A firm that hires out welding equipment needs a floor-mounted, six-axis arc welding robot arm. Its customers are small fabricators who take a robot for one contract, run it two shifts a day, and return it knocked, dusty and spattered. Units travel by crane and lorry, stand in store between hires, and are repaired by depot mechanics with hand tools.

The arm carries the fleet's torch and wire feeder. It bolts to four M20 floor anchors spaced 340 × 600 mm, and its tool face follows ISO 9409-1-40-4-M6. A separate controller cabinet feeds it 230 V motor power and 24 V, through a 40-pole size 16B connector and a 12-pole M23 connector. ISO 10218-1 applies: the three main axes need mechanical stops, and a trapped person must be freed without drive power.

The maker is a general machine builder with its own machining, gear cutting, sheet-metal, welding and paint shops. It buys castings, forgings, mouldings, heat treatment, electronics and catalogue parts.

| Need | Target or limit |
|---|---|
| Volume | 1,200 a year |
| Payload | 5 kg, centred up to 150 mm ahead of the tool face and 100 mm off its axis |
| Feeder and hoses carried by the arm | 180 N |
| Reach, turning axis to wrist centre | at least 1,300 mm |
| Turn about the vertical | at least 300° |
| Wrist bend | at least 100° each way |
| Speed, one axis at a time | 120°/s main axes, 280°/s wrist axes |
| Free play at the wire tip, full reach | at most 0.5 mm |
| Mass, with floor fixing and welding equipment | at most 350 kg |
| Foot, with sockets | at most 600 × 800 mm |
| Position remembered without mains | at least 30 days |
| Motor change at a depot | within 2 hours |
| Works cost, without controller | at most €12,000 |

**Design reasoning**

**What the outstretched arm asks of the shoulder**

I put the shoulder 150 mm ahead of the turning axis, with a 600 mm lower arm, and the wrist centre 720 mm along a forearm that lies 120 mm above the elbow. With the lower arm 70° from upright, reach is 150 + 600 sin 70° + √(120² + 720²) = 1,444 mm.

I estimate 66 kg for the upper arm, wrist, welding equipment and payload. That weight acts at the elbow: 66 × 9.81 × 0.564 = 365 N m at the shoulder. The lower arm, about 29 kg, adds some 67 N m. About 430 N m of standing load is the case that sizes the main drives.

**Keeping the elbow's drive off the elbow**

An elbow motor with its gearbox could sit at the joint. The motor alone weighs 6.9 kg, and its large wheel and case would travel with every move. Instead the drive stays in the frame and works through a 178 mm crank and a parallel rod. The elbow then uses the same gear train as the shoulder.

The price is rod force. At 70° from square, the peak torque gives 1,300 / (0.178 × cos 70°) = 21 kN. The rod's spherical bearings bear 85 kN static.

**Balancing without ballast**

Two spring units pull from the elbow axis to pins 100 mm above the shoulder. At 70° each pulls 1.4 kN on a 98 mm lever, so the pair takes off 275 N m and leaves about 160 N m. A counterweight 300 mm behind the shoulder would need 275 / (9.81 × 0.3 × sin 70°) = 99 kg, which takes the robot past 350 kg. Each unit uses a compression spring in a sleeve, drawn by a rod and piston, so there are no spring hooks to break.

**Gears that fit the price**

Bought precision reducers would come much closer to the play target. Allowing €500 each, six would take a quarter of the works cost. The maker cuts gears, so I choose spur trains. Their play misses the target, and stays open until the buyer answers.

Axes 1 to 3 each have the same motor, pinion shaft, first wheel and pair of stages: 160/10 × 98/12 = 131:1. A 4.8 N m motor gives 585 N m after 6.5% losses, and 3,000 rpm gives 138°/s. The peak is 1,300 N m. On axis 1, with about 55 kg m² outstretched, that is 24 rad/s², or full speed in about 0.1 s. Axis 3 holds the wrist, payload and tube, about 110 N m.

The teeth are case-hardened 16MnCr5, left as they come from the quench, with bearing seats ground true to them. Eccentric bushes with a 0.2 mm throw set the last mesh to 0.02 mm at its tightest. The motor then shifts in its wide seat to set the first.

**A slim wrist with its motors behind the elbow**

Motors at the wrist would add 2 × 2.8 kg to the 5 kg payload at the worst radius. Both sit behind the elbow, where they help to balance the forearm. Belts, two 12 mm shafts inside the tube, spur gears and bevel gears carry the motion forward at 30/14 × 54/12 × 48/12 = 38.6:1. Axis 4 turns the tube through 37.8:1.

The payload's worst moment is 5 × 9.81 × √(0.235² + 0.1²) = 12.5 N m. Axis 4 is rated at 32 N m and axis 5 at 25. Axis 6 sees 4.9 N m against 8. The fork is stepped back above and below, so the wrist bends 115° each way.

**Cables that survive 170° each way**

The harness rises through the 46 mm bore of axis 1. The twist is spread over 260 mm, or 650° a metre, too much for jacketed motor cables. Their jackets end under the gland, and only loose, greased PTFE cores and thin screened pairs pass the column. Feeder air and the welding supply join above axis 1.

A board in the base reads the six resolvers. Its 0.7 Ah battery gives 1,000 hours at 0.7 mA.

**Castings, bar and sheet at 1,200 a year**

This volume repays patterns and core boxes, but hardly steel dies for each housing. The large bodies are sand cast with 1.2° draft and 3 mm of stock on machined faces. Iron serves the base, frame, gear housings and lower arm, where stiffness is cheap and mass affordable. A356 aluminium serves the gear covers, rod, elbow housing and wrist housing. The forearm is extruded 6061 tube, turned at its ends. One cover casting serves both shoulder gearboxes; only the machining is handed.

The column and output shafts are forged before hobbing, since each is one with its 198 mm wheel. Brackets and the floor plate are laser cut. The 20 mm plate carries the anchor pattern, so the base casting need not reach it.

Motors, bearings, seals, belts, feeder, torch and shock sensor are bought.

**Stops, brakes and rough handling**

The stops of axes 1 to 3 touch 1° past the working range. A steel pin in a polyurethane ring stops the turn; rubber dampers stop the two arms. A fixed stop alone would miss ISO 10218-1, which asks for provision for adjustable ones. So the base holds two more such rings, 70° to either side and plugged until they are needed. A pin pressed into one cuts the turn from 170° to 100° on that side. It meets the same swing as the first pin, ½ × 55 × 2.09² = 120 J, which bends it with 330 MPa. That leaves out the rotor and a drive still pushing, up to 1,300 × 0.14 = 180 J more over the ring's 8°, so pin and ring must be worked out again. Two loose pins are to go with each robot. Each main brake holds 9 × 131 = 1,180 N m, well above the unbalanced 430. Six guarded buttons on the connector plate release the brakes from 24 V, one for each axis. A single button on a joined feed would free all six at once and let the whole arm fall, so each brake also has its own contact in the cabinet. Lip seals close the joints, and a lifting lug stands on each gear housing.

**Building it and opening it again**

Both shoulder gearboxes are built on the bench. The left one is dowelled to the frame and takes the lower arm. The right one follows over a shim, is lined up to 0.02 mm, and is then dowelled. Column, neck, motors and base come next. The wrist is built separately and enters the forearm with its two shafts first. Rod, springs, feeder and harness follow, and the main gear cases are filled with oil last.

All six motors are reached from outside, on flange screws. The measuring board and battery lift out with the base's lid.

**Check against the brief**

- **Payload:** met on drive torque at the stated offset.
- **Feeder load:** 180 N is carried by four M8 screws and a side stay. Stiffness under hose pull is to be tested.
- **Reach:** met, 1,444 mm.
- **Turn:** met, 340°. Cable life is to be tested.
- **Wrist bend:** met by the joint, 115° each way. The torch hose's free movement is to be tested.
- **Speed:** met, one axis at a time. Axes 2 and 3 together must stay within 138°/s at the crank. Axes 5 and 6 at full speed in the same sense would need 3,600 rpm from motor 6, so the controller must limit them.
- **Free play:** missed. Even 0.02 mm at the 98 mm wheel radius becomes 0.37 mm at the wire tip, about 1,800 mm out. With tooth runout I estimate 0.7 to 1.6 mm there at the loosest place, and the wrist adds about 0.6 mm. This is the price of unground teeth. Together that makes 1.3 to 2.2 mm. Coming near 0.5 mm takes precision reducers, about 6 × €500 = €3,000, and a new wrist with two of them at its joints, after the bevel gears: will the buyer pay for both, or can the welds bear this play?
- **Mass:** met, 301 kg estimated, and still met at about 326 kg if the bare arm comes out 11% heavier.
- **Foot:** met, 510 × 696 mm over the sockets.
- **Position memory:** to be tested. The board's draw alone gives 41 days, but the battery also discharges itself in store. 30 days take 0.5 Ah; if self-discharge and age take the other 0.2, the pack must grow.
- **Motor change:** to be tested. A new motor on axes 1 to 4 needs its gear mesh set, one on axis 5 or 6 its belt tensioned, and the axis must then be recalibrated. The brake leaves with the motor, so the arm must be propped first, and axes 2 and 3 drained of oil.
- **Hire duty:** not shown. Gear and bearing life at two shifts a day, and the lugs' load under the crane, must be worked out; dust and spatter are to be tested.
- **Cost:** not costed; the parts list must be priced before release. Home-cut gears, the shared main train and the common cover casting serve it.
- **Interfaces:** the anchor pattern, tool face and both connectors are met.
- **Safety:** the three main axes have their stops, and the turn's can be set to 170° or 100° on either side. Stopping at full speed is to be tested, once the dampers of axes 2 and 3 have been worked out too. Each axis has its own brake release, so only the freed axis can sink; it must be supported first.

**Still open**

The model that follows doesn't have these changes yet:
- **Free play:** the gear trains, their cases and the wrist can't be released until the buyer has answered.
- **Stop pins:** the two loose ones must join the parts list.

design.py (build123d, millimetres) builds the pieces and their assembly, and ends with product, the parts list, where each made piece names the folder of its shop programs. Its other words: bodies: what moves as one, the first standing still; joins: how the copies of a body hold; joints: a tree, each at 0 in the pose drawn; loops: pins that close a linkage; couples: gears, screws, belts and cables; springs: their two ends; cables: drawn only; order: each copy with the way it comes from, and how far; show: about six seconds of the product at work; stands: false if it is held, hung or bolted down; mounted: what a wall, door or bench holds; yearly: how many are made in a year; spec: the ratings, loads, sizes and flows of such a product; drives: what moves each axis; tools: tool points with their payload; harnesses: wires and cables with their ends, holds and runs, cut to length; tolerances: datums, sizes and fits that matter, by piece. Part 1 of 6:

FILE: design.py
import math
from collections import defaultdict
from functools import cache

from build123d import *


# ---- Links and pose
PLATE = 20
SHOULDER_X, SHOULDER_Z = 150, PLATE + 475
LOWER_ARM, ELBOW_OFFSET, FOREARM, WRIST_LENGTH = 600, 120, 720, 85
CRANK = 178
LEAN, RISE = 17, 8.5
SWAY, ELBOW_UP, ELBOW_DOWN, BEND_RANGE = 70, 65, 70, 115  # axis 2 from upright, axis 3 from square to the lower arm, axis 5
OVERRUN = 1  # degrees past the range of axes 1 to 3 at which their stops touch

# ---- Shop practice
DRAFT, STOCK, LEAD_IN, BORING_HEAD = 1.2, 3, 0.5, 100
PRESS, FIRM, SNUG = 0.03, 0.02, 0.01  # interference of pins and hubs, and of k6 seats in large and in small bearings
SHIM = 1  # chosen at assembly, to preload a pair of bearings or to set a bevel mesh
CORD_GROOVE = (4, 2.3)  # width and depth for an O-ring of 3 mm cord
PITCH = {3: 0.5, 4: 0.7, 5: 0.8, 6: 1, 8: 1.25, 10: 1.5, 12: 1.75, 16: 2}
CLEAR = {3: 3.4, 4: 4.5, 5: 5.5, 6: 6.6, 8: 9, 10: 11, 12: 13.5, 16: 18}
HEAD = {3: 5.5, 4: 7, 5: 8.5, 6: 10, 8: 13, 10: 16, 12: 18, 16: 24}  # ISO 4762
SOCKET = {3: 2.5, 4: 3, 5: 4, 6: 5, 8: 6, 10: 8, 12: 10, 16: 14}
SINK = {3: 6.5, 4: 8, 5: 10, 6: 11, 8: 15, 10: 17.5, 12: 20}
KEY_DEPTH = {2: (1.2, 1), 3: (1.8, 1.4), 4: (2.5, 1.8), 6: (3.5, 2.8)}  # DIN 6885: in the shaft, in the hub
TAPER_BEARINGS = {"32922": (110, 150, 25), "32916": (80, 110, 20), "32010": (50, 80, 20), "32006": (30, 55, 17), "32004": (20, 42, 15)}
BALL_BEARINGS = {"61820": (100, 125, 13), "61816": (80, 100, 10), "61807": (35, 47, 7), "6805": (25, 37, 7), "6802": (15, 24, 5), "6000": (10, 26, 8), "626": (6, 19, 6)}
NEEDLE_BEARING = (12, 24, 17.5, 16)  # NKIB 5901: bore, outside, widths of the inner and the outer ring
PIVOT_D, PIVOT_BALL, PIVOT_OUTER, PIVOT_HALVES = 25, 35.5, 42, (10, 8)  # GE 25 of ISO 12240-1: 85 kN static, against 21 kN in the rod at most
CAGE_BORE, CAGE_ROOM = 37, 3  # free behind the cup of a 32004
DAMPER_LENGTH, DAMPER_WIDTH, DAMPER_HEIGHT, DAMPER_FOOT = 40, 24, 18, 6
CENTRE = ((0, 0),)


def polar(r, angle, about=(0, 0)):
    return about[0] + r * math.cos(math.radians(angle)), about[1] + r * math.sin(math.radians(angle))


def ring(r, count, start=0, about=(0, 0)):
    return [polar(r, start + 360 * k / count, about) for k in range(count)]


def both_y(*points):
    return [(x, side * y, *rest) for x, y, *rest in points for side in (1, -1)]


def both_x(*points):
    return [(side * x, y, *rest) for x, y, *rest in points for side in (1, -1)]


def laid(points, about, angle=0):
    """A pattern turned by angle and moved to about."""
    return [(*polar(y, angle + 90, polar(x, angle, about)), *rest) for x, y, *rest in points]


def corners(x0, x1, y0, y1, r):
    return [(x, y, r) for x in (x0 + r, x1 - r) for y in (y0 + r, y1 - r)]


def centres(stage):
    return stage[0] * (stage[1] + stage[2]) / 2


def ratio(stage):
    return stage[2] / stage[1]


# ---- Gear stages: module, teeth of pinion and wheel, the pinion's profile shift
MAIN_FIRST, MAIN_LAST = (1, 10, 160, 0.4), (2, 12, 98, 0.4)  # axes 1 to 3, 131:1
ROLL_FIRST, ROLL_LAST = (1, 15, 63, 0.3), (1.5, 12, 108, 0.4)  # axis 4, 37.8:1
WRIST_SPUR, WRIST_BEVEL, MITRE = (0.8, 12, 54, 0.4), (1.6, 12, 48, 0.35), (1.75, 18, 18, 0)  # axes 5 and 6, 38.6:1 with the belt
BEVEL_FACE, MITRE_FACE, BEVEL_CUTTER = 8, 7, 1
# Each tooth is thinned by this much. On nominal centres that leaves 0.08 in the spur meshes of axes 1 to 4, 0.06 in the wrist's and 0.03 in the bevel pairs
BACKLASH, WRIST_BACKLASH, BEVEL_BACKLASH = 0.04, 0.03, 0.015
# The flanks stay as they come from the quench, and the seats are ground true to them. So each mesh of axes 1 to 4 is turned through and set to 0.02 at its tightest,
# of which gears 11 K above their case take 0.01: the last stage by the eccentric bushes of its pinion shaft, then the first by shifting the motor. Bevel pairs are shimmed.
# Only the wrist's spur pairs run on fixed centres, where the bores take 0.029 at most and the quench 0.022.
ECCENTRIC, BUSH_PLAY, BUSH_NOTCH = 0.2, 0.02, (3, 1)  # the throw lies square to the line of centres, and gives 0.14 of backlash either way
MAIN_BUSH, ROLL_BUSH = (47, 42, 19), (30, 26, 9.5)  # seat, bore, length
BELT_PITCH, BELT_WIDTH, BELT_BACK, PULLEY_TEETH, GROOVE_D, GROOVE_DEPTH = 5, 9, 1.7, (14, 30), 3.2, 2.1  # HTD 5M

# ---- Floor plate and base; heights above the floor
PLATE_OUTLINE = corners(-255, 255, -320, 360, 25)
ANCHOR_HOLE, ANCHORS = 22, both_x((170, 320), (170, -280))
BASE_TOP, BASE_WALL, BASE_BOSS = 95, 9, 110
BOSS_D, BOSS_FOOT = 119, BASE_TOP + 1  # under the wear ring
BASE_TRACK, BASE_TRACK_BORE = (125, BOSS_FOOT, BASE_BOSS - 0.5), BOSS_D + 0.06
BASE_OUTLINE = [(0, 0, 225), *both_x((191, 174, 34))]
BASE_ROOM = [(0, 0, 215), *both_x((125, 178, 20))]
BASE_NOSE = [(0, -247, 26), (0, -226, 34)]
BASE_BOLTS, BOLT_SEAT, BOLT_SINK = [*both_x((193, 168)), (0, -247)], 70, 38
GUIDE_HOLES, BASE_PADS = both_x((190, 30)), both_x((178, 122))
BOX_OUTLINE, BOX_TOP, BOX_FACE = corners(-135, 135, 150, 350, 18), 168, 345
BOX_ROOM, BOX_ROOF = corners(-127, 127, 158, 333, 12), 160
PANEL_Z, PANEL_WINDOW, PANEL_OUTLINE = 92, corners(-98, 98, -44, 44, 12), corners(-116, 116, -62, 62, 6)
PANEL_SHEET, PANEL_SCREWS = 3, both_x(*both_y((105, 55.5), (35, 55.5)))
GASKET_WIDTH, GASKET_SHEET, REBATE = 6, 3, 2  # lid and plate seat on metal, and squeeze their gaskets by a third
POWER_SOCKET, SIGNAL_SOCKET, BRAKE_BUTTONS = (-40, -16), (64, -16), (0, 26)
BRAKE_SCREWS, BRAKE_CUTOUT = laid(both_x(*both_y((82, 8))), BRAKE_BUTTONS), corners(-74, 74, -7, 7, 3)
POWER_SCREWS, SIGNAL_SCREWS = laid(both_x(*both_y((51.5, 16))), POWER_SOCKET), ring(18, 4, 45, SIGNAL_SOCKET)
POWER_CUTOUT = corners(-43, 43, -17.5, 17.5, 3)  # for a bulkhead housing of size 16B
LID_AT, LID_Z, LID_OUTLINE, LID_WINDOW = (0, 236), 169, corners(-123, 123, -72, 72, 8), corners(-110, 110, -54, 54, 10)
LID_SCREWS, STANDOFF, STANDOFF_D = both_x(*both_y((111, 65.5), (37, 65.5))), 20, 4.2
BOARD_AT, BOARD_Z, BOARD_SIZE = (45, 0), PANEL_SHEET - STANDOFF, (120, 90)  # under the lid
BOARD_HOLES = both_x(*both_y((54, 39)))
BATTERY_AT, BATTERY_HOLES = (-75, 0), both_y((0, 42))
LID_POSTS = laid(BOARD_HOLES, BOARD_AT) + laid(BATTERY_HOLES, BATTERY_AT)
LEDGES, LEDGE_Z, LEDGE_FOOT, LEDGE_SPOT = both_x((96, 228)), 40, 25, 20  # for the earth bar and the harness clamp, under the lid's window
EARTH_BAR, EARTH_WAYS = (8, 72, 10), both_y(*[(0, 10 + 7 * k) for k in range(4)])

# ---- Axis 1; heights above the floor
GEAR_LIFT = 75  # the axis 1 gear set lies this far above the depths of the shoulder sets
COLUMN = [(110 + FIRM, 107, 197), (126, 197, 206), (190, 206, 236), (55, 236, 267)]
COLUMN_BORE, COLUMN_SEAT, COLUMN_RING, COLUMN_SCREWS = 46, 110.05, 100, ring(42, 8, 22.5)
NECK_BOTTOM, NECK_PLATE, FRAME_BOTTOM, FRAME_TOP, FRAME_PAD, FRAME_BOSS = 98, 191, 203, 265, 269, 285
NECK_BORES = [(150, NECK_BOTTOM, 136), (140, 136, 172), (150, FRAME_BOTTOM, 172)]
FRAME_OUTLINE = [(-175, -78, 37), (-170, 20, 42), (-150, 122, 44), (-40, -124, 40), *both_y((102, 140, 24)), (0, 0, 138)]
NECK_SCREWS = [(-186, -88), (-189, 66), (-160, 142), (-125, -117), (123, 0), *both_y((-60, 147), (-8, 149), (44, 150), (113, 85))]
NECK_DOWELS = [(-155, -103), (118, 48)]
FOOT_SCREWS, FOOT_DOWELS = [(20, 142), (68, 142), (103, 140)], [(44, 131), (86, 153)]
FOOT_SHIM = corners(5, 119, 122, 161, 12)  # under the right gear housing
FRAME_PLUG, MOTOR_1_ANGLE, TURN_STOP = (-184, 0), 104, (0, -130)
STOP_SEATS = [TURN_STOP, polar(130, 200), polar(130, 340)]  # a pin in one of the last two cuts the turn from 170 to 100 degrees on its side
# The stop pin stands on a ball foot and tilts in a polyurethane ring of about 2.2 kN/mm. The outstretched arm's 120 J take 18 mm at the rib, 8 degrees of the axis,
# and 13 kN, which bend the pin with 330 MPa.
STOP_BORES, STOP_RING_HEIGHT = [(80, BASE_TOP, 54), (32, 54, 38), (20, 38, 27)], 40  # for the ring, the pin's swing and its foot
STOP_PIN_D, STOP_FOOT_D, STOP_FOOT_TOP, STOP_PIN_TOP = 22, 16, 42, 128
TURN_RIB = [[(-80, 0, 10.5), (-135, 0, 10.5)], [(-80, 0, 26), (-118, 0, 9)]]  # the rib that meets it, and its flared root
NECK_DRAIN, DRAIN_FACE, KEY_HOLE = [(0, 146)], 94, 21
GUIDE_SCREWS, RISER, RISER_BORE = both_y((0, 46)), [(106, 0, 5), (58, 5, 64)], 46
GLAND_THREAD, GLAND_GRIP, TRUNK_D, CORES_D = (50, 1.5), 16, 32, 17
POST_SCREWS, POST_FACE, POST_SHEET = [(-135, 232), (-95, 232)], 163, 8

# ---- Shoulder gearboxes; depths from the arm's middle plane, x toward the motor
PEAR_ANGLE = 225
PINION_AT, MOTOR_AT = (centres(MAIN_LAST), 0), (centres(MAIN_LAST) + centres(MAIN_FIRST), 0)
PEAR = [(0, 0, 138), *both_y((222, 62, 36))]
WALL_IN, GEAR_FLOOR, SPLIT, GEAR_ROOF, COVER_FACE, MOTOR_PAD, CAP_SEAT, CAP_FACE = 121, 128, 164, 182, 190, 194, 222, 230
COVER_SCREWS = [*(polar(122, a) for a in (90, 135, 180, 225, 270)), *both_y((74, 110), (158, 95), (226, 79))]
COVER_DOWELS = both_y(polar(126, 106))
PLUG_BOSSES, CAP_R = both_y((-36, 88)), 70
CAP_SCREWS, CAP_RING_Z, CAP_SPIGOT = ring(CAP_R, 3, 60), 212, 79.94
PILOT_PLAY = 0.2  # lower arm and crank are trued on their shafts, to 0.01 at the support bearing's seats, before they are clamped
SHAFT_END, SHAFT_PILOT, SHAFT_SCREWS, SHAFT_PIN_R = 82, 36, ring(28, 8, 22.5), 33  # eight M12 hold 1770 N m by friction, and a pin clocks them
OUTPUT_SHAFT = [(SHAFT_PILOT - PILOT_PLAY, 78, SHAFT_END), (80 + FIRM, SHAFT_END, 124), (92, 124, 131), (190, 131, 161), (57, 161, 184), (50 + FIRM, 184, 204)]
PINION_SHAFT = [(20 + SNUG, 111, 126), (20.4, 126, SPLIT), (20 + PRESS, SPLIT, 186), (20 + SNUG, 186, 201)]
FIRST_WHEEL, MAIN_KEY, WEB_HOLES = [(155, SPLIT, 178), (32, 178, 186)], (6, 166, 182), ring(48, 6, 30)
HOUSING_FOOT = corners(5 - SHOULDER_X, 120 - SHOULDER_X, FRAME_TOP - STOCK - SHOULDER_Z, -150, 6)
SOLE = Plane((-SHOULDER_X, FRAME_TOP - SHOULDER_Z, 0), (1, 0, 0), (0, -1, 0))
SPRING_ANCHOR, SEAL_BOSS, PINION_BOSS, LUG_SCREW = (0, 100), 88, 101, (0, 152)
ANCHOR_BOSS, SUMP = 116, (-108, -199)
CAP_RELIEF = (72, 208.5)  # room for the cage of the 32010
LEAD_FACE, LEAD_CLAMP = -234, (-113, 148)  # where the motor's leads pass the housing's rim
LUG_OUTLINE, LUG_EYE = corners(-30, 30, 139, 208, 4), (0, 184)

# ---- Motors: x toward the connection box, z away from the flange
MAIN_MOTOR_D, MAIN_MOTOR_LENGTH, MAIN_MOTOR_BOX, MAIN_PILOT = 100, 168, 116, 60
MAIN_MOTOR_SCREWS, MAIN_SOCKETS = both_x(*both_y((34, 57))), both_y((73, 18))
MOTOR_RING_SEAT = (68.5, 1.5)  # diameter and depth, for an O-ring 64 x 2 under the flange
MAIN_BOX = [(0, 0, 53), *both_y((80, 33, 12))]
WRIST_MOTOR_W, WRIST_MOTOR_LENGTH, WRIST_MOTOR_BOX, WRIST_PILOT = 72, 180, 142, 40
WRIST_MOTOR_SCREWS, WRIST_SOCKETS = ring(41, 4, 45), both_y((58, 15))
MAIN_MOTOR_SEAT, ROLL_MOTOR_SEAT = MAIN_PILOT + 0.6, WRIST_PILOT + 0.4  # room to set the first mesh
WRIST_BOX, MOTOR_EYE = corners(-36, 74, -36, 36, 7), (0, 158)

# ---- Lower arm: height, back, front, half width, and how far the back falls away on the near side, where the rod comes close
ARM_ROWS = [(0, -40, 44, 48, 22), (75, -44, 72, 51, 24), (150, -43, 74, 51, 35), (225, -42, 73, 50, 33), (300, -40, 72, 50, 26), (375, -38, 71, 49, 22),
            (450, -37, 70, 48, 22), (525, -36, 64, 47, 22), (600, -33, 33, 46, 22)]
ARM_WALL, ARM_CORNER = 6, 20
DRUM_R, DRUM_NEAR, DRUM_SLOT = 95, -26, (-18, 58)
SUPPORT_R, SUPPORT_FACE, SUPPORT_ROOM, HEAD_R, HEAD_FACE = 58, 30, 106, 36, 52
ELBOW_BEARING = (27, 44)  # packed with grease, behind a lip seal
ARM_WINDOW, ARM_SLOT = corners(20, 130, 478, 548, 12), corners(40, 130, 384, 416, 10)
TIE_BARS, TIE_LENGTHS = [(2, 126), (12, 455)], (100, 95)
CRANK_ARM, CRANK_HUB, CRANK_TIP, PIN_FACES, PIN_SEAT = [(0, 0, 34), (CRANK, 0, 25)], 50, SUPPORT_FACE - 10, (58, 78), 30
CRANK_JOURNAL = (80 + FIRM, CRANK_TIP, SUPPORT_FACE)  # for the 61816
SUPPORT_SEAT, SUPPORT_LIP = (100.04, SUPPORT_FACE, CRANK_TIP - 1), (96, CRANK_TIP - 1, 13)  # its outer ring slides in the arm, 1 mm off the lip
ROD_Y, ROD_HALF, ROD_EYE, ROD_SHANK = 43, 11, 27, 17

# ---- Stops of axis 2: two shoes lie in notches of the drum, and their dampers meet a wedge on the left gear housing with their faces
SHOE_X, SHOE_Z, SHOE_Y, SHOE_SCREW, SHOE_SEAT = (80, 116), (-4, 28), 72, [(0, 15)], 102
SHOES = [Rot(0, 270 - PEAR_ANGLE, 0) * Pos(0, SHOE_Y, 0) * Rot(0, 0, angle) for angle in (0, 180)]
SHOE_DAMPER = (SHOE_X[1] - DAMPER_WIDTH / 2, 0)
STOP_WEDGE = both_y(*laid([(x, SHOE_Z[0] - DAMPER_HEIGHT - 3, 3.9) for x in (99, 138)], (0, 0), 90 - SWAY - OVERRUN))
STOP_RIB = both_y((PINION_AT[0], 90, 7))

# ---- Stops of axis 3: a damper on the crank and one on its horn meet the two flanks of a lug on the lower arm
CRANK_DAMPERS, CRANK_DAMPER_Z = [(85, -30), (-85, 30)], 70
CRANK_HORN = [[(-12, 49, 22), (-100, 38, 11)], [(-12, 49, 22), (70, 8, 20)], corners(61, 109, -33, -15, 4)]
ELBOW_LUG = [circle for (x, y), angle in zip(CRANK_DAMPERS, (180 - ELBOW_DOWN - OVERRUN, 180 + ELBOW_UP + OVERRUN))
             for circle in laid([(x + end, y - DAMPER_HEIGHT - 3, 3.6) for end in (-18, 18)], (0, 0), angle)]

# ---- Balancing springs; lengths from the upper eye
# The rod draws a piston down on a compression spring, which stands on the guide in the sleeve's lower end.
SPRING_Y, SLEEVE_D, SLEEVE_BORE, SLEEVE_SEAT, SLEEVE = 110, 52, 48, 49, (66, 428)
EYE_LENGTH, SPRING_ROD_D, SPRING_PIN_D, HEAD_SPIGOT, SPRING_SEATS = 50, 16, 11.96, 8, (92, 418)
# 13.7 N/mm: 390 N upright, 860 at 45 degrees and 1400 at 70, where the wire bears 520 MPa. The two take 137 and 275 N m off axis 2.
SPRING_D, SPRING_WIRE, SPRING_COILS, SPRING_FREE = 46.5, 7, 29, 360
PISTON = [(SLEEVE_BORE - 0.6, SPRING_SEATS[0] - 8, SPRING_SEATS[0]), (31, SPRING_SEATS[0], SPRING_SEATS[0] + 17)]
GUIDE_THREAD, GUIDE_BUSH, GUIDE_KEY_HOLE = (50, 1), (18, SLEEVE[1] - 7, SLEEVE[1] + 13), (4, SLEEVE[1] + 4)

# ---- Upper arm: z along the forearm from the elbow, y up
CASE_BACK, CASE_STEP, CASE_FLOOR, CASE_FRONT, BARREL_END, ROLL_COVER = -80, -38, 1, 14, 142, -93
ROLL_SHAFT_ANGLE, ROLL_MOTOR_ANGLE = 168, 219
ROLL_SHAFT_AT = polar(centres(ROLL_LAST), ROLL_SHAFT_ANGLE)
ROLL_MOTOR_AT = polar(centres(ROLL_FIRST), ROLL_MOTOR_ANGLE, ROLL_SHAFT_AT)
CASE_LOBES, CASE_R, BARREL_R = [(*ROLL_SHAFT_AT, 48), (*ROLL_MOTOR_AT, 52)], 97, 77
CASE_SCREWS = [*(polar(90.5, a) for a in (-110, -55, 0, 55, 110)), (-98.5, 59), (-152, -6), (-106, -50)]
CASE_DOWELS = [polar(90.5, 28), (-138, -32)]
CHEEK_MIDDLE, CHEEK_HALF = 68.5, 13.5
CHEEK = [(0, -ELBOW_OFFSET, 50), (22, -48, 25), (-50, -44, 25), (-50, -ELBOW_OFFSET, 25)]
LEVER = [(-6, -128, 42), (CASE_BACK, -134, 42), (-CRANK, -ELBOW_OFFSET, 26)]
STUB_SCREWS, SEAL_RING_SCREWS = ring(26, 4, 45), ring(68, 4, 45)
STUB_SEATS = [(29.97, ELBOW_BEARING[0], ELBOW_BEARING[1] + SHIM), (37.98, ELBOW_BEARING[1] + SHIM, PIN_FACES[1])]  # for bearing and seal
PAD_TOP, PAD_SCREWS = 80, both_x((24, 40), (24, 105))  # M8 equipment pads
STAY_SCREWS, CHEEK_CLAMP = [(-150, -106), (-126, -110)], (31, -54)
TUBE_END, TRACK_END, WRIST_BACK = -52, BARREL_END + 20, -130
TUBE = [(99.96, TUBE_END, BARREL_END - 14), (100 + FIRM, BARREL_END - 14, TRACK_END), (110, TRACK_END, FOREARM + WRIST_BACK)]
TUBE_RELIEF, RELIEF_RAMP = (99.4, CASE_FRONT + 1, TUBE[1][1] - 1), 3  # the front bearing passes freely as far as its own seat
TUBE_TRACK, TUBE_TRACK_BORE = (110, BARREL_END, TRACK_END), 100.08
TUBE_BORE, TUBE_PILOT, TUBE_SCREWS, ROLL_PIN, WRIST_PIN = 76, 78, ring(44.5, 6, 30), [(44.5, 0)], [(0, 48)]
ROLL_WHEEL = [(100, -97, -72), (156, -72, TUBE_END), (TUBE_PILOT + PRESS, TUBE_END, -49)]
ROLL_SHAFT = [(10 + SNUG / 2, -88, CASE_BACK), (15, CASE_BACK, -14), (10 + PRESS, -14, CASE_FLOOR), (10 + SNUG / 2, CASE_FLOOR, 9)]
# A wave spring, 2.5 high when free, presses the pinion shaft's bearings forward with 50 N, and takes up the 0.5 by which their stack may stray either way.
WAVE_ROOM = 1.5
ROLL_SEAT_AT, ROLL_SEAT_FLOOR = polar(ECCENTRIC, ROLL_SHAFT_ANGLE + 90, ROLL_SHAFT_AT), ROLL_SHAFT[0][1] - WAVE_ROOM
ROLL_KEY, ROLL_FACE, ROLL_TEETH = (3, -11.5, -1.5), 10, (ROLL_WHEEL[1][1] - 1, TUBE_END + 1)
BELT_CASE, BELT_FLOOR, MOTOR_PLATE = (-95, -126), -109, -136
BELT_OUTLINE, PLATE_SCREWS = corners(-77, 77, -63, 63, 24), [(-58, 44), (58, -44), (30, 55), (-30, -55)]
ROLL_LUG, ROLL_STOP, ROLL_BUFFER = corners(60, 106, -12, 12, 3), [(-101, 0)], 16  # the lug meets the buffer at 168 degrees
BELT_CENTRES, BELT_ANGLE, BELT_TAKE_UP, PULLEY_FACE = 43.1, 53, 1, (-122, -111.5)  # for a belt of 200

# ---- Wrist: z along the forearm from the wrist centre
WRIST_R, BALL_R, FORK_GAP, CHEEK_FACE, SIDE_BORE, THROAT = 57, 63, 27, 40, 81, -26.5
FORK, FORK_STEP, SCREW_POCKET = corners(-FORK_GAP, FORK_GAP, THROAT, 90, 6.5), 22, 36.5
CHEEK_FLOOR, CHEEK_BOSS, CHEEK_BOSS_D = 31, 34, 56  # the wall that shuts each bevel pair off from the fork
SIDE_RECESS, RECESS_FLOOR, TOP_RECESS, TOP_RECESS_FLOOR = corners(-120, -75, -11, 11, 6.5), 52, corners(-62, -32, -73, -55, 3.2), 35
WRIST_SCREWS, SIDE_SCREWS, SIDE_SPIGOT = both_x(*both_y((21, 42))), ring(44.5, 6, 30), SIDE_BORE - 0.02
BEVEL_X, INPUT_ANGLE, WRIST_FLOOR = 25, 243, -76
BEVEL_SHAFTS = both_x((BEVEL_X, 0))
DRIVE_SHAFTS = [polar(centres(WRIST_SPUR), INPUT_ANGLE + 180 * k, at) for k, at in enumerate(BEVEL_SHAFTS)]
BELT_MOTORS = [polar(BELT_CENTRES, BELT_ANGLE + 180 * k, at) for k, at in enumerate(DRIVE_SHAFTS)]
WRIST_ROOM = [(*at, 23.5) for at in BEVEL_SHAFTS] + [(*at, 10.5) for at in DRIVE_SHAFTS]
WRIST_PLATE, WRIST_PLATE_SCREWS, WRIST_PLATE_PIN = [(TUBE_PILOT - 0.04, -133.5, -129.5), (81.97, -129.5, -122.5)], ring(35, 2, 85), [polar(35, 68)]
COUPLING, INPUT_BEARING, END_FLOAT = (-152, -137), (-128, -123), 0.4
DRIVE_SHAFT = [(9.97, -123, -106), (10 + SNUG / 2, -106, -98), (12, -98, FOREARM + COUPLING[0]), (9.97, FOREARM + COUPLING[0], FOREARM + COUPLING[1])]
INPUT_PINION = [(14.95, COUPLING[0], INPUT_BEARING[0]), (15 + SNUG / 2, *INPUT_BEARING), (17, INPUT_BEARING[1], -102), (8, -102, WRIST_FLOOR), (6 + SNUG / 2, WRIST_FLOOR, WRIST_FLOOR + 6)]
INPUT_TEETH = (WRIST_FLOOR - 12, WRIST_FLOOR - 1)
WRIST_WHEEL, MITRE_SHANK = [(15, -11, -9), (40, -9, -1), (15, -1, 11)], (12 + PRESS, 19 - SHIM, 44)
# At the 60 N m peak of axis 5 the bevel pinion's needle bearing takes 2.8 kN of its 8.3 static, and the 6000 behind it 1.6 of 1.96.
BEVEL_SHAFT = [(15, 40, 42), (12 + SNUG, 42, 59), (10 + SNUG, 59, 97.5), (6.2, 97.5, 100), (8, 100, 108)]
BEVEL_SLEEVE, BEVEL_SPACER = [(BEVEL_SHAFT[1][1] + width, 68) for width in NEEDLE_BEARING[2:]]
BEVEL_LOCK = -sum(BEVEL_SPACER) / 2
TRUNNION, TWIST_JOURNAL, WHEEL_BACK = (35 + SNUG, 16.5, 23.5), (25 + SNUG, -6, 2), 15.5  # from the apex of the bevel pair
BEND_HUB, TWIST_HUB, HUB_COLLAR = (35, 1, 6.2), (35 + SNUG, 2, 6.5), 19  # ground as far as they stand above the teeth
BEND_PILOT = (9.96, BEND_HUB[1] - 4, BEND_HUB[1])
TWIST_RELIEF = (34.6, TWIST_HUB[2], CHEEK_BOSS - BEVEL_X)
TWIST_BORE = 12.06  # the mitre gear slides in on its key, with retaining compound
CROSS_PIN_Z, PULLEY_KEY, BEVEL_KEY, MITRE_KEY = -144, (3, -121, -111), (3, 81, 93), (4, 21, 33)
TILT_HALF, TILT_R, TILT_NECK, TILT_END, WAX_STOCK = 26, 23, 45, 66, 1.5
FLANGE_SEAT, FLANGE_HEAD, FLANGE_WASHER = (25 + SNUG, 19, 58), 73, 73.5
NUT_THREAD = (40, 1)
FLANGE_NUT = [(36.8, FLANGE_SEAT[2], 60), (NUT_THREAD[0], 60, 64.5), (38.4, 64.5, TILT_END + 0.5), (TILT_NECK, TILT_END + 0.5, FLANGE_HEAD - 1)]
TILT_SCREWS, TILT_DOWEL, TILT_SCREW_SEAT = ring(11, 3), [polar(11, 60)], 18
FLANGE_SCREWS, FLANGE_DOWEL = ring(20, 4, 45), [(0, 20)]  # ISO 9409-1-40-4-M6

# ---- Welding equipment: x along the forearm from the elbow, z up
SHEET, SPACER = 5, 44
SHELF_X, SHELF_FAR, SHELF_LIP, LIP_END, LIP_HOLE = (-280, 158), 105, 38, -92, 6.5
SHELF_Z, STAY_Y = PAD_TOP + SPACER, PIN_FACES[1] + SPACER
STAY_OUTLINE = [(-92, 117), (-280, 117), (-284, 136), (-378, 252), (-396, 244), (-388, 200), (-352, 135), (-180, 12), (-174, -45), (-168, -130), (-113, -120), (-113, -100), (-129, -45), (-92, 88)]  # its foot clears the spring sleeve
SHELF_SCREWS, RAIL_SCREWS = [(-262, 99), (-185, 99), (-110, 99)], [(-160, -76), (-140, -80)]
RAIL_CLAMPS, TAIL_CLAMP, WIRE_COUPLING = [(-199, -69), (-76, -92)], (-359, 170), (-383, 237)
HOSE_STANDOFF, CONDUIT_STANDOFF, STUD_D = 185, 74, 18
FEEDER_X, FEEDER_Y, FEEDER_HEIGHT, FEEDER_FOOT = (-214, 112), (-124, 100), 220, 10
FEEDER_SCREWS, FEEDER_OUTLET = [(x, y) for x in (-228, 126) for y in (-85, 70)], (-30, 94)
FEEDER_INLETS, FEEDER_COUPLINGS, FEEDER_AIR = [(10, 168), (25, 122), (0, 58), (0, 80), (24, 80)], [(10, 120), (10, 142), (40, 120)], (-7, -135)
TORCH_ROOT, TORCH_DIP = (220, 39), 42  # from the flange face
TORCH_THREAD = 33  # the central connector's M33 x 2
HOLDER_OUTLINE = [(-122, -30), (-90, -36), (-93, -92), (-64, -104), (-56, -44), (-12, -36), (-12, 23), (-30, 25), (-72, 41), (-114, 41), (-122, 26)]
HOLDER_SCREWS, PINCH_SCREWS, TORCH_SCREW = [(-72, -86), (-72, -64)], [(-106, 30), (-80, 30)], [(-37, 0)]
HOLDER_HALF, SLIT, TORCH_D, NECK_BEND, SENSOR_D, SENSOR_LENGTH = 23, 2, 38, 29, 76, 83
POST_OUTLINE = [(-160, 214), (-80, 214), (-80, 380), (-38, 440), (-38, 622), (-140, 622), (-150, 425), (-186, 398)]
SUPPLY_BLOCK, SUPPLY_SCREWS = (-90, 602), both_x((40, 0))
AIR_INLET = (-100, 295)
SUPPLY_PORTS = [(20, 17, 24), (-2, 9, 14), (-17, 9, 11), (-17, 25, 11), (-29, 17, 9), (-2, 25, 14)]  # current, control, water twice, gas, wire

# ---- Frames of the links
SHOULDER = Pos(SHOULDER_X, 0, SHOULDER_Z)
LOWER = SHOULDER * Rot(0, -LEAN, 0)
ELBOW = Pos((LOWER * Pos(0, 0, LOWER_ARM)).position) * Rot(0, -RISE, 0)
UPPER = ELBOW * Pos(0, 0, ELBOW_OFFSET)
BARREL = UPPER * Plane.YZ.location
WRIST = BARREL * Pos(0, 0, FOREARM)
TOOL = UPPER * Pos(FOREARM + WRIST_LENGTH, 0, 0)
TORCH_ON_TOOL = Pos(TORCH_ROOT[0], 0, TORCH_ROOT[1]) * Rot(0, TORCH_DIP, 0)
TAIL_RING = Pos(0, -31, 205) * Rot(0, 130, 0)
NEAR, FAR = Plane.XZ, Plane((0, 0, 0), (-1, 0, 0), (0, 1, 0))  # z outward on each side of the arm
BARREL_NEAR, BARREL_FAR = Plane((0, 0, 0), (0, 0, 1), (-1, 0, 0)), Plane((0, 0, 0), (0, 0, -1), (1, 0, 0))
SPRING_SPAN = ELBOW.position - (SHOULDER * Pos(0, 0, SPRING_ANCHOR[1])).position
PINION_1_AT, PINION_1_SEAT = (-PINION_AT[0], 0), (-PINION_AT[0], -ECCENTRIC)
PINION_SEATS = {hand: (PINION_AT[0], hand * ECCENTRIC) for hand in (1, -1)}
MOTOR_1_AT = polar(centres(MAIN_FIRST), MOTOR_1_ANGLE, PINION_1_AT)
FRAME_ROOM, FRAME_ROOF = [(0, 0, 108), (*PINION_1_AT, 88), (*MOTOR_1_AT, 42)], GEAR_LIFT + GEAR_ROOF - 1


# ======== Sketches and features that the pieces share
def hull(circles, plane=Plane.XY, grow=0):
    """The outline of a band drawn tight round circles (x, y, r)."""
    farthest = [max(circles, key=lambda c: c[0] * math.cos(a) + c[1] * math.sin(a) + c[2]) for a in (math.radians(k + 0.5) for k in range(360))]
    touched = [c for k, c in enumerate(farthest) if c != farthest[k - 1]]
    with BuildSketch(plane) as outline:
        if not touched:
            with Locations(farthest[0][:2]):
                Circle(farthest[0][2] + grow)
        else:
            pairs = zip(touched, touched[1:] + touched[:1])
            normals = [math.degrees(math.atan2(b[1] - a[1], b[0] - a[0]) - math.acos((a[2] - b[2]) / math.dist(a[:2], b[:2]))) for a, b in pairs]
            with BuildLine():
                for k, circle in enumerate(touched):
                    start, sweep, before = normals[k - 1], (normals[k] - normals[k - 1]) % 360, touched[k - 1]
                    Line(polar(before[2] + grow, start, before), polar(circle[2] + grow, start, circle))
                    ThreePointArc(*(polar(circle[2] + grow, start + sweep * t, circle) for t in (0, 0.5, 1)))
            make_face()
    return outline.sketch


def polygon(points, plane=Plane.XY, corner=0):
    with BuildSketch(plane) as outline:
        with BuildLine():
            Polyline(*points, close=True)
        make_face()
        if corner:
            fillet(outline.vertices(), corner)
    return outline.sketch


def lump(circles, z0, z1, edge=0, plane=Plane.XY, grow=0, draft=DRAFT):
    """A cast body that narrows from z0 to z1, where its edge is rounded."""
    with BuildPart() as body:
        extrude(hull(circles, grow=grow), amount=abs(z1 - z0), taper=draft)
        if edge:
            fillet(body.edges().group_by(Axis.Z)[-1], edge)
    return plane.location * Pos(0, 0, z0) * (body.part if z1 > z0 else body.part.mirror(Plane.XY))


def bosses(r, z0, z1, at, edge=0, plane=Plane.XY, draft=2):
    return [lump([(x, y, r)], z0, z1, edge, plane, draft=draft) for x, y in at]


def slab(circles, z0, z1, plane=Plane.XY, grow=0, mode=Mode.ADD):
    extrude(hull(circles, plane.offset(z0), grow), amount=z1 - z0, dir=plane.z_dir, mode=mode)


def prism(points, z0, z1, plane=Plane.XY, corner=0, mode=Mode.ADD):
    extrude(polygon(points, plane.offset(z0), corner), amount=z1 - z0, dir=plane.z_dir, mode=mode)


def pocket(circles, z0, z1, plane=Plane.XY, grow=0):
    slab(circles, z0, z1, plane, grow, Mode.SUBTRACT)


def disc(d, z0, z1, at=CENTRE, plane=Plane.XY, mode=Mode.ADD):
    with Locations(*[plane.location * Pos(x, y, (z0 + z1) / 2) for x, y in at]):
        Cylinder(d / 2, abs(z1 - z0), mode=mode)


def bore(d, z0, z1, at=CENTRE, plane=Plane.XY):
    disc(d, z0, z1, at, plane, Mode.SUBTRACT)


def seat(d, z0, z1, at=CENTRE, plane=Plane.XY):
    """A fitted bore with a lead-in at its mouth, z0."""
    bore(d, z0, z1, at, plane)
    with Locations(*[plane.location * Pos(x, y, z0) * Rot(0 if z1 > z0 else 180, 0, 0) for x, y in at]):
        Cone(d / 2 + LEAD_IN, d / 2 - LEAD_IN, 2 * LEAD_IN, align=(Align.CENTER, Align.CENTER, Align.MIN), mode=Mode.SUBTRACT)


def tap(d, z0, z1, at=CENTRE, plane=Plane.XY, pitch=None):
    """A blind thread from z0 to z1, drilled two pitches deeper."""
    pitch = pitch or PITCH[d]
    bore(d, z0, z1, at, plane)
    bore(d - pitch, z1, z1 + math.copysign(2 * pitch, z1 - z0), at, plane)


def sunk(d, z0, z_head, z1, at, plane=Plane.XY):
    """A clearance hole from z0 to z1, counterbored as far as z_head."""
    bore(SINK[d], z0, z_head, at, plane)
    bore(CLEAR[d], z_head, z1, at, plane)


def blend(body, z, radius, plane=Plane.XY):
    """Fillets the roots of the bosses that stand free on the cast face at z."""
    floors = [f for f in body.faces().filter_by(plane) if abs(plane.to_local_coords(f.center()).Z - z) < 0.01]
    fillet([e for f in floors for root in f.inner_wires() for e in root.edges()], radius)


def revolved(points, mode=Mode.ADD):
    revolve(polygon(points, Plane.XZ), Axis.Z, mode=mode)


def turned(outside, inside=(), edge=LEAD_IN):
    """A body of steps (diameter, from, to) about z, with its outer corners chamfered."""
    inside = inside or [(0, outside[0][1], outside[-1][2])]
    points = [Vector(d / 2, z) for d, *span in outside for z in span] + [Vector(d / 2, z) for d, *span in inside for z in span][::-1]
    profile = []
    for a, b, c in zip(points[-1:] + points, points, points[1:] + points[:1]):
        if b.X > 0 and (b - a).cross(c - b).Z > 0 and min((b - a).length, (c - b).length) > 1.9 * edge:
            profile += [b + (a - b).normalized() * edge, b + (c - b).normalized() * edge]
        else:
            profile.append(b)
    revolved([p for k, p in enumerate(profile) if p != profile[k - 1]])


def tube(d, inner, z0, z1, edge=LEAD_IN):
    turned([(d, z0, z1)], [(inner, z0, z1)], edge)


def keyseat(d, key):
    width, z0, z1 = key
    pocket([(0, z0 + width / 2, width / 2), (0, z1 - width / 2, width / 2)], d / 2 - KEY_DEPTH[width][0], d / 2 + 1, Plane.YZ)


def keyway(d, width, z0, z1):
    with Locations((0, 0, (z0 + z1) / 2)):
        Box(d / 2 + KEY_DEPTH[width][1], width, z1 - z0, align=(Align.MIN, Align.CENTER, Align.CENTER), mode=Mode.SUBTRACT)


def pinion(stage):
    return stage[0], stage[1], stage[3]


def wheel(stage):
    return stage[0], stage[2], -stage[3]


def half_tooth(r, module, count, shift, backlash):
    """Half the angle, in degrees, that a 20 degree involute tooth takes at radius r."""
    pressure = math.radians(20)
    roll = math.acos(min(1, module * count / 2 * math.cos(pressure) / r))
    at_pitch = (math.pi / 2 + 2 * shift * math.tan(pressure) - backlash / module) / count
    return math.degrees(at_pitch + math.tan(pressure) - pressure - math.tan(roll) + roll)


def teeth(gear, z0, z1, backlash=BACKLASH):
    """A rim of spur teeth, the first of them on +x."""
    module, count, shift = gear
    root, tip = (module * (count / 2 + shift + k) for k in (-1.25, 1))
    base = max(root, module * count / 2 * math.cos(math.radians(20)))
    flank = [(r, half_tooth(r, *gear, backlash)) for r in (base, 0.6 * base + 0.4 * tip, tip)]
    with BuildSketch(Plane.XY.offset(z0)) as rim:
        with BuildLine():
            edges = []
            for a in (360 * k / count for k in range(count)):
                for side in (-1, 1):
                    edges.append(Edge.make_three_point_arc(*(polar(r, a + side * half) for r, half in flank)))
                    if base > root:
                        edges.append(Edge.make_line(*(polar(r, a + side * flank[0][1]) for r in (root, base))))
                edges.append(Edge.make_three_point_arc(*(polar(tip, a + side * flank[2][1]) for side in (-1, 0, 1))))
                edges.append(Edge.make_line(polar(root, a + flank[0][1]), polar(root, a + 360 / count - flank[0][1])))
            add(edges)
        make_face()
        Circle(root - module, mode=Mode.SUBTRACT)
    extrude(rim.sketch, amount=z1 - z0, dir=(0, 0, 1))


def on_cone(gear, mate, height, across=0):
    """A point on the back cone of a bevel gear whose apex is the origin; height from the pitch cone."""
    cone = math.atan2(gear[1], mate)
    return Vector(gear[0] * gear[1] / 2 + height * math.cos(cone), across, gear[0] * mate / 2 - height * math.sin(cone))


def bevel_flank(gear, mate, face, steps=8):
    """One side of a tooth space at the heel, as (height, across): the root, which is as wide as its cutter, and from there up a spherical involute of 20 degrees."""
    module, count, shift = gear
    pressure, cone, reach = math.radians(20), math.atan2(count, mate), on_cone(gear, mate, 0).length
    base = math.asin(math.sin(cone) * math.cos(pressure))
    half_space = (math.pi / 2 - 2 * shift * math.tan(pressure) + BEVEL_BACKLASH / module) / count

    def rolled(height):
        return math.acos(min(1, math.cos(cone + math.atan(height / reach)) / math.cos(base)))

    def involute(roll):
        return roll / math.sin(base) - math.atan(math.tan(roll) / math.sin(base))

    def point(roll):
        slant, turn = math.acos(math.cos(roll) * math.cos(base)), half_space + involute(roll) - involute(rolled(0))
        ray = Vector(math.sin(slant) * math.cos(turn), math.sin(slant) * math.sin(turn), math.cos(slant)).rotate(Axis.Y, -math.degrees(cone))
        return ray.X * reach / ray.Z, ray.Y * reach / ray.Z

    low, high = (rolled(module * (shift + k)) for k in (-1, 1.1))
    flank = [point(low + (high - low) * k / steps) for k in range(steps + 1)]
    return [(module * (shift - 1.25), 0.52 * BEVEL_CUTTER / bevel_toe(gear, mate, face)), *flank]


def bevel_rim(gear, mate, face):
    """The blank's outline over the teeth: toe root, toe tip, heel tip, heel root. A pinion's toe is flat, a wheel's is a bore."""
    low, high = (on_cone(gear, mate, gear[0] * (gear[2] + k)) for k in (-1.5, 1))
    tip = high * (1 - face / on_cone(gear, mate, 0).length)
    root = low * (tip.Z / low.Z if gear[1] <= mate else tip.X / low.X)
    return [(p.X, p.Z) for p in (root, tip, high, low)]


def bevel_toe(gear, mate, face):
    """The size of a tooth where its root runs out, against that at the heel."""
    rim = bevel_rim(gear, mate, face)
    return rim[0][0] / rim[3][0]


def bevel_spaces(gear):
    """The teeth stand a quarter pitch off +x, so that any two gears mesh when their x axes meet."""
    return [360 * (k - 0.25) / gear[1] for k in range(gear[1])]


def bevel_teeth(gear, mate, face):
    flank = bevel_flank(gear, mate, face)
    flank.append((flank[-1][0] + gear[0], flank[-1][1] + gear[0] / 2))
    sections = []
    for size in (bevel_toe(gear, mate, face) - 0.04, 1.01):
        left, right = ([on_cone(gear, mate, h, side * w) * size for h, w in flank] for side in (1, -1))
        root, top = (Wire.make_polygon([left[a], left[b], right[b], right[a]], close=False) for a, b in ((1, 0), (-2, -1)))
        sections.append(Wire([*root.edges(), *top.edges(), *(Edge.make_spline(side[1:-1]) for side in (left, right))]))
    cutter = Solid.make_loft(sections, ruled=True)
    add([Rot(0, 0, angle) * cutter for angle in bevel_spaces(gear)], mode=Mode.SUBTRACT)


def pulley_d(count):
    return round(count * BELT_PITCH / math.pi - 1.14, 2)


def belt_grooves(count, z0, z1):
    r = pulley_d(count) / 2
    with BuildSketch(Plane.XY.offset(z0)) as grooves:
        with PolarLocations(r - GROOVE_DEPTH + GROOVE_D, count):
            SlotOverall(2 * GROOVE_D, GROOVE_D)
    extrude(grooves.sketch, amount=z1 - z0, mode=Mode.SUBTRACT)


# ======== Base and axis 1
@cache
def make_floor_plate():
    with BuildPart() as plate:
        slab(PLATE_OUTLINE, 0, PLATE)
        bore(16, 0, PLATE, BASE_BOLTS)
        bore(ANCHOR_HOLE, 0, PLATE, ANCHORS)
    return plate.part


@cache
def base_room():
    bottom, ceiling = PLATE - STOCK, BASE_TOP - BASE_WALL
    with BuildPart() as room:  # ribs and bosses under the base
        add(lump(BASE_ROOM, bottom, ceiling, 6, draft=2))
        add(lump(BOX_ROOM, bottom, BOX_ROOF, 5))
        add(bosses(68, ceiling + 1, 72, CENTRE, 3), mode=Mode.SUBTRACT)
        add(bosses(30, ceiling + 1, bottom, GUIDE_HOLES), mode=Mode.SUBTRACT)
        add(bosses(18, ceiling + 1, 62, BASE_PADS), mode=Mode.SUBTRACT)
        add(bosses(52, ceiling + 1, 45, STOP_SEATS, 5) + bosses(24, 46, bottom, STOP_SEATS), mode=Mode.SUBTRACT)
        add([lump([(*polar(62, a), 5), (*polar(222, a), 5)], ceiling + 1, 40, 2) for a in (48, 132, 205, 235, 270, 305, 335)], mode=Mode.SUBTRACT)
        add([lump([(x, y, 9), (1.35 * x, y, 9)], LEDGE_FOOT, LEDGE_Z + STOCK) for x, y in LEDGES], mode=Mode.SUBTRACT)
    return room.part


@cache
def base_casting():
    bottom = PLATE - STOCK
    with BuildPart() as base:
        add(lump(BASE_OUTLINE, bottom, BASE_TOP, 7))
        add(lump(BASE_NOSE, bottom, BOLT_SEAT + STOCK, 2))
        add(lump(BOX_OUTLINE, bottom, BOX_TOP, 8))
        add(bosses(64, BASE_TOP - 1, BASE_BOSS + STOCK, CENTRE))
        add(lump(laid(LID_OUTLINE, LID_AT), BOX_TOP - 1, LID_Z + STOCK, grow=1))
        add([base_room(), lump(laid(LID_WINDOW, LID_AT), LID_Z + STOCK, BOX_ROOF)], mode=Mode.SUBTRACT)
        add(bosses(25, BASE_BOSS + STOCK, 70, CENTRE) + bosses(STOP_BORES[0][0] / 2 - STOCK, BASE_TOP, STOP_BORES[0][2] + STOCK, STOP_SEATS), mode=Mode.SUBTRACT)
    return base.part


def column_groove():
    with BuildSketch(Plane.XY.offset(COLUMN[0][1])) as groove:
        Circle(COLUMN_RING / 2 + CORD_GROOVE[0])
        Circle(COLUMN_RING / 2, mode=Mode.SUBTRACT)
    return groove.sketch


@cache
def make_base():
    panel = Plane(FAR.location * Pos(0, PANEL_Z, 0))
    with BuildPart() as base:
        add(base_casting())
        split(bisect_by=Plane.XY.offset(PLATE), keep=Keep.TOP)
        # The boss that carries the column, and round it the wear ring of the oil seal
        revolved([(0, BASE_BOSS), (BOSS_D / 2 - LEAD_IN, BASE_BOSS), (BOSS_D / 2, BASE_BOSS - LEAD_IN), (BOSS_D / 2, BOSS_FOOT), (70, BOSS_FOOT), (70, 120), (0, 120)], Mode.SUBTRACT)
        seat(COLUMN_SEAT, BASE_BOSS, COLUMN[0][1])
        extrude(column_groove(), amount=-CORD_GROOVE[1], mode=Mode.SUBTRACT)
        bore(56, 60, BASE_BOSS)
        sunk(12, 30, 85, BASE_BOSS, COLUMN_SCREWS)
        bore(BOLT_SINK, BOLT_SEAT, BASE_TOP, BASE_BOLTS)
        bore(CLEAR[16], PLATE, BOLT_SEAT, BASE_BOLTS)
        seat(35, BASE_TOP, PLATE, GUIDE_HOLES)
        tap(10, BASE_TOP, BASE_TOP - 16, BASE_PADS)
        seat(*STOP_BORES[0], STOP_SEATS)
        bore(*STOP_BORES[1], STOP_SEATS)
        bore(*STOP_BORES[2], STOP_SEATS)
        # Connector box
        pocket(corners(-150, 150, -90, 90, 5), BOX_FACE, BOX_FACE + 10, panel)
        pocket(PANEL_WINDOW, BOX_FACE - 18, BOX_FACE, panel)
        pocket(PANEL_WINDOW, BOX_FACE - REBATE, BOX_FACE, panel, GASKET_WIDTH)
        bore(5, BOX_FACE - 18, BOX_FACE, PANEL_SCREWS, panel)
        split(bisect_by=Plane.XY.offset(LID_Z), keep=Keep.BOTTOM)
        pocket(laid(LID_WINDOW, LID_AT), LID_Z - REBATE, LID_Z, grow=GASKET_WIDTH)
        bore(5, BOX_ROOF - 1, LID_Z, laid(LID_SCREWS, LID_AT))
        bore(LEDGE_SPOT, LEDGE_Z, LEDGE_Z + 5, LEDGES)
        bore(5, LEDGE_FOOT, LEDGE_Z, LEDGES)
    return base.part


@cache
def make_base_wear_ring():
    with BuildPart() as track:  # hardened and plunge ground
        turned([BASE_TRACK], [(BASE_TRACK_BORE, *BASE_TRACK[1:])], 0.8)
    return track.part


@cache
def make_stop_pin():
    r, foot, floor = STOP_PIN_D / 2, STOP_FOOT_D / 2, STOP_BORES[2][2]
    with BuildPart() as pin:
        revolved([(0, floor), (foot, floor), (foot, STOP_FOOT_TOP), (r, STOP_BORES[0][2]), (r, STOP_PIN_TOP - 2), (r - 2, STOP_PIN_TOP), (0, STOP_PIN_TOP)])
        fillet(pin.edges().filter_by(GeomType.CIRCLE).sort_by(Axis.Z)[0], foot - 2)
    return pin.part


@cache
def neck_casting():
    top = FRAME_BOTTOM + STOCK
    with BuildPart() as neck:
        add(lump(FRAME_OUTLINE, top, NECK_PLATE, 5))
        add(lump([(0, 0, 105)], NECK_PLATE + 1, NECK_BOTTOM - STOCK, draft=9))
        add(lump([(-90, 0, 30), (*PINION_1_AT, 30)], NECK_PLATE + 1, 175, 4))
        blend(neck, NECK_PLATE, 4)
        add([lump(outline, NECK_PLATE + 1, NECK_BOTTOM + 4 + k, 3) for k, outline in enumerate(TURN_RIB)])
        add(bosses(67.5, NECK_BOTTOM - STOCK, top, CENTRE, draft=DRAFT), mode=Mode.SUBTRACT)
    return neck.part

@cache
def make_bearing_neck():
    with BuildPart() as neck:
        add(neck_casting())
        disc(600, NECK_BOTTOM, FRAME_BOTTOM, mode=Mode.INTERSECT)
        seat(*NECK_BORES[0])
        bore(*NECK_BORES[1])
        seat(*NECK_BORES[2])
        seat(MAIN_BUSH[0], FRAME_BOTTOM, GEAR_LIFT + PINION_SHAFT[0][1], [PINION_1_SEAT])
        bore(CAGE_BORE, FRAME_BOTTOM, GEAR_LIFT + PINION_SHAFT[0][1] - CAGE_ROOM, [PINION_1_SEAT])
        bore(KEY_HOLE, NECK_PLATE, FRAME_BOTTOM, both_y(*FOOT_SCREWS))  # the gear housings' screws are reached through these
        bore(24, DRAIN_FACE, DRAIN_FACE + 12, NECK_DRAIN, FAR)
        bore(16, 65, DRAIN_FACE, NECK_DRAIN, FAR)
        sunk(10, NECK_PLATE - 6, NECK_PLATE + 1.5, FRAME_BOTTOM, NECK_SCREWS)
        bore(8, NECK_PLATE, FRAME_BOTTOM, NECK_DOWELS)
    return neck.part


def motor_pad(about, angle, z0, z1):
    """The cast pad under a main motor's flange."""
    add([lump([(*about, 50)], z0, z1), *bosses(11.5, z0, z1, laid(MAIN_MOTOR_SCREWS, about, angle))])


def motor_seat(about, angle, z):
    screws = laid(MAIN_MOTOR_SCREWS, about, angle)
    bore(102, z, z + 4, [about])
    bore(23.5, z, z + 4, screws)
    bore(MOTOR_RING_SEAT[0], z, z - MOTOR_RING_SEAT[1], [about])
    seat(MAIN_MOTOR_SEAT, z - MOTOR_RING_SEAT[1], z - 13, [about])
    bore(8, z, z - 13, screws)


@cache
def frame_room():
    return lump(FRAME_ROOM, FRAME_BOTTOM - STOCK, FRAME_ROOF, 4, draft=2)


@cache
def frame_casting():
    bottom, top = FRAME_BOTTOM - STOCK, FRAME_TOP - 2
    with BuildPart() as frame:
        add(lump(FRAME_OUTLINE, bottom, top, 7))
        add([lump(corners(0, 122, y0, y0 + 47, 20), top - 12, FRAME_TOP + STOCK) for y0 in (116, -163)])
        add(bosses(55, top - 1, FRAME_PAD + STOCK, CENTRE))
        add(bosses(31, top - 1, FRAME_BOSS, [PINION_1_AT], 4))
        add(bosses(17, top - 1, FRAME_PAD + STOCK, [FRAME_PLUG]))
        motor_pad(MOTOR_1_AT, MOTOR_1_ANGLE + 90, top - 3, FRAME_PAD + STOCK)
        add([frame_room(), *bosses(27, FRAME_PAD + STOCK, FRAME_ROOF, [(0, 0), MOTOR_1_AT])], mode=Mode.SUBTRACT)
    return frame.part


@cache
def make_frame():
    roof = FRAME_ROOF
    with BuildPart() as frame:
        add(frame_casting())
        split(bisect_by=Plane.XY.offset(FRAME_BOTTOM), keep=Keep.TOP)
        for y0, pad in ((110, FRAME_TOP), (-170, FRAME_TOP - SHIM)):
            pocket(corners(-5, 130, y0, y0 + 60, 2), pad, FRAME_TOP + 5)
        bore(114, FRAME_PAD, FRAME_PAD + 4)
        bore(36, FRAME_PAD, FRAME_PAD + 4, [FRAME_PLUG])
        motor_seat(MOTOR_1_AT, MOTOR_1_ANGLE + 90, FRAME_PAD)
        tap(8, roof, roof - 3, laid(MAIN_MOTOR_SCREWS, MOTOR_1_AT, MOTOR_1_ANGLE + 90))
        seat(72, FRAME_PAD, 259)
        bore(62, roof, 259)
        bore(16, roof - 3, FRAME_PAD, [FRAME_PLUG])
        bore(6, roof, FRAME_PAD, GUIDE_SCREWS)
        seat(MAIN_BUSH[0], roof, GEAR_LIFT + PINION_SHAFT[-1][2] + SHIM, [PINION_1_SEAT])
        bore(CAGE_BORE, roof, GEAR_LIFT + PINION_SHAFT[-1][2] + CAGE_ROOM, [PINION_1_SEAT])
        tap(10, FRAME_BOTTOM, FRAME_BOTTOM + 22, NECK_SCREWS)
        bore(8, FRAME_BOTTOM, FRAME_BOTTOM + 13, NECK_DOWELS)
        sunk(12, FRAME_BOTTOM, FRAME_TOP - 22, FRAME_TOP, both_y(*FOOT_SCREWS))
        bore(8, FRAME_BOTTOM, FRAME_TOP, both_y(*FOOT_DOWELS))
        bore(22, -POST_FACE - 5, -POST_FACE, POST_SCREWS, NEAR)
        tap(8, -POST_FACE, -POST_FACE + 19, POST_SCREWS, NEAR)
    return frame.part


@cache
def make_foot_shim():
    with BuildPart() as shim:  # ground to the thickness that brings the two output shafts level
        slab(FOOT_SHIM, 0, SHIM)
        bore(CLEAR[12], 0, SHIM, FOOT_SCREWS)
        bore(CLEAR[8], 0, SHIM, FOOT_DOWELS)
    return shim.part


# ======== Shoulder
def gear_room(z0, z1):
    """The room for the gears in a shoulder housing or cover, between the screw bosses."""
    with BuildPart() as room:
        add(lump(PEAR, z0, z1, 4, grow=-15, draft=2))
        add(bosses(11, z1 + math.copysign(1, z1 - z0), z0, COVER_SCREWS + COVER_DOWELS), mode=Mode.SUBTRACT)
    return room.part


@cache
def gear_housing_casting():
    top = SPLIT + STOCK
    pinion_at = laid([PINION_AT], (0, 0), PEAR_ANGLE)
    with BuildPart() as housing:
        add(lump(laid(PEAR, (0, 0), PEAR_ANGLE), top, WALL_IN, 9))
        add(bosses(66, WALL_IN + 1, SEAL_BOSS, CENTRE, 4))
        add(bosses(31, WALL_IN + 1, PINION_BOSS, pinion_at, 4))
        add(bosses(15, WALL_IN + 1, ANCHOR_BOSS - STOCK, [SPRING_ANCHOR, SUMP]))
        blend(housing, WALL_IN, 3)
        add(Rot(0, 0, PEAR_ANGLE) * gear_room(top, GEAR_FLOOR), mode=Mode.SUBTRACT)
        add(lump([(x, min(y, -185), r) for x, y, r in HOUSING_FOOT], top, WALL_IN + 1, 3))
        add(lump([(*LUG_SCREW, 15), *both_x((20, 131, 4))], top, 144, 2))
        add(bosses(47, SEAL_BOSS - 1, GEAR_FLOOR, CENTRE), mode=Mode.SUBTRACT)
        split(bisect_by=Plane((0, FRAME_TOP - SHOULDER_Z - STOCK - 0.5, top), (1, 0, 0), (0, 1, 0.025)), keep=Keep.TOP)
    return housing.part


@cache
def make_right_gear_housing():
    pinion_at = laid([PINION_SEATS[1]], (0, 0), PEAR_ANGLE)
    with BuildPart() as housing:
        add(gear_housing_casting())
        split(bisect_by=Plane.XY.offset(SPLIT), keep=Keep.BOTTOM)
        split(bisect_by=SOLE, keep=Keep.BOTTOM)
        seat(110, GEAR_FLOOR, 104)
        bore(103, 104, 100)
        seat(100, SEAL_BOSS, 100)
        seat(MAIN_BUSH[0], GEAR_FLOOR, PINION_SHAFT[0][1], pinion_at)
        bore(CAGE_BORE, GEAR_FLOOR, PINION_SHAFT[0][1] - CAGE_ROOM, pinion_at)
        tap(8, SPLIT, SPLIT - 15, laid(COVER_SCREWS, (0, 0), PEAR_ANGLE))
        bore(8, SPLIT, SPLIT - 13, laid(COVER_DOWELS, (0, 0), PEAR_ANGLE))
        bore(10, SPLIT, 140, [LUG_SCREW])
        bore(34, ANCHOR_BOSS - 5, ANCHOR_BOSS, [SPRING_ANCHOR, SUMP])
        tap(16, ANCHOR_BOSS, ANCHOR_BOSS + 14, [SUMP], pitch=1.5)
        bore(9, ANCHOR_BOSS, SPLIT, [SUMP])
        bore(18, LEAD_FACE - 5, LEAD_FACE, [LEAD_CLAMP], Plane.YZ)
        tap(5, LEAD_FACE, LEAD_FACE + 8.5, [LEAD_CLAMP], Plane.YZ)
        seat(16, ANCHOR_BOSS, GEAR_FLOOR, [SPRING_ANCHOR])
        tap(12, 0, -22, FOOT_SCREWS, SOLE)
        bore(8, 0, -13, FOOT_DOWELS, SOLE)
    return housing.part


def stop_wedge():
    """The stop of axis 2 on the left housing's pinion boss, with a rib to both rims."""
    return [lump(laid(outline, (0, 0), 180 - PEAR_ANGLE), WALL_IN + 1, top, 2) for outline, top in ((STOP_WEDGE, SHOE_Y - DAMPER_LENGTH / 2), (STOP_RIB, PINION_BOSS - 1))]


@cache
def make_left_gear_housing():
    with BuildPart() as housing:
        add(stop_wedge())
        bore(50, PINION_BOSS + 4, SPLIT, laid([PINION_AT], (0, 0), 180 - PEAR_ANGLE))
        mirror(make_right_gear_housing(), about=Plane.YZ)
    return housing.part


@cache
def gear_cover_casting():
    bottom = SPLIT - STOCK
    with BuildPart() as cover:
        add(lump(PEAR, bottom, COVER_FACE, 10))
        add(bosses(CAP_R + 1, COVER_FACE - 1, CAP_SEAT + STOCK, CENTRE))
        add(bosses(10, COVER_FACE - 1, CAP_SEAT + STOCK, CAP_SCREWS))
        add(bosses(32, COVER_FACE - 1, 224, [PINION_AT], 5))
        add(bosses(17, COVER_FACE - 1, MOTOR_PAD + STOCK + 1, PLUG_BOSSES, 2))
        blend(cover, COVER_FACE, 3)
        add(bosses(23, 223, 226, [PINION_AT], 1, draft=10))
        motor_pad(MOTOR_AT, 0, COVER_FACE - 1, MOTOR_PAD + STOCK)
        add(gear_room(bottom, GEAR_ROOF), mode=Mode.SUBTRACT)
        add(bosses(37, CAP_SEAT + STOCK, GEAR_ROOF, CENTRE) + bosses(27, MOTOR_PAD + STOCK, GEAR_ROOF, [MOTOR_AT]), mode=Mode.SUBTRACT)
    return cover.part
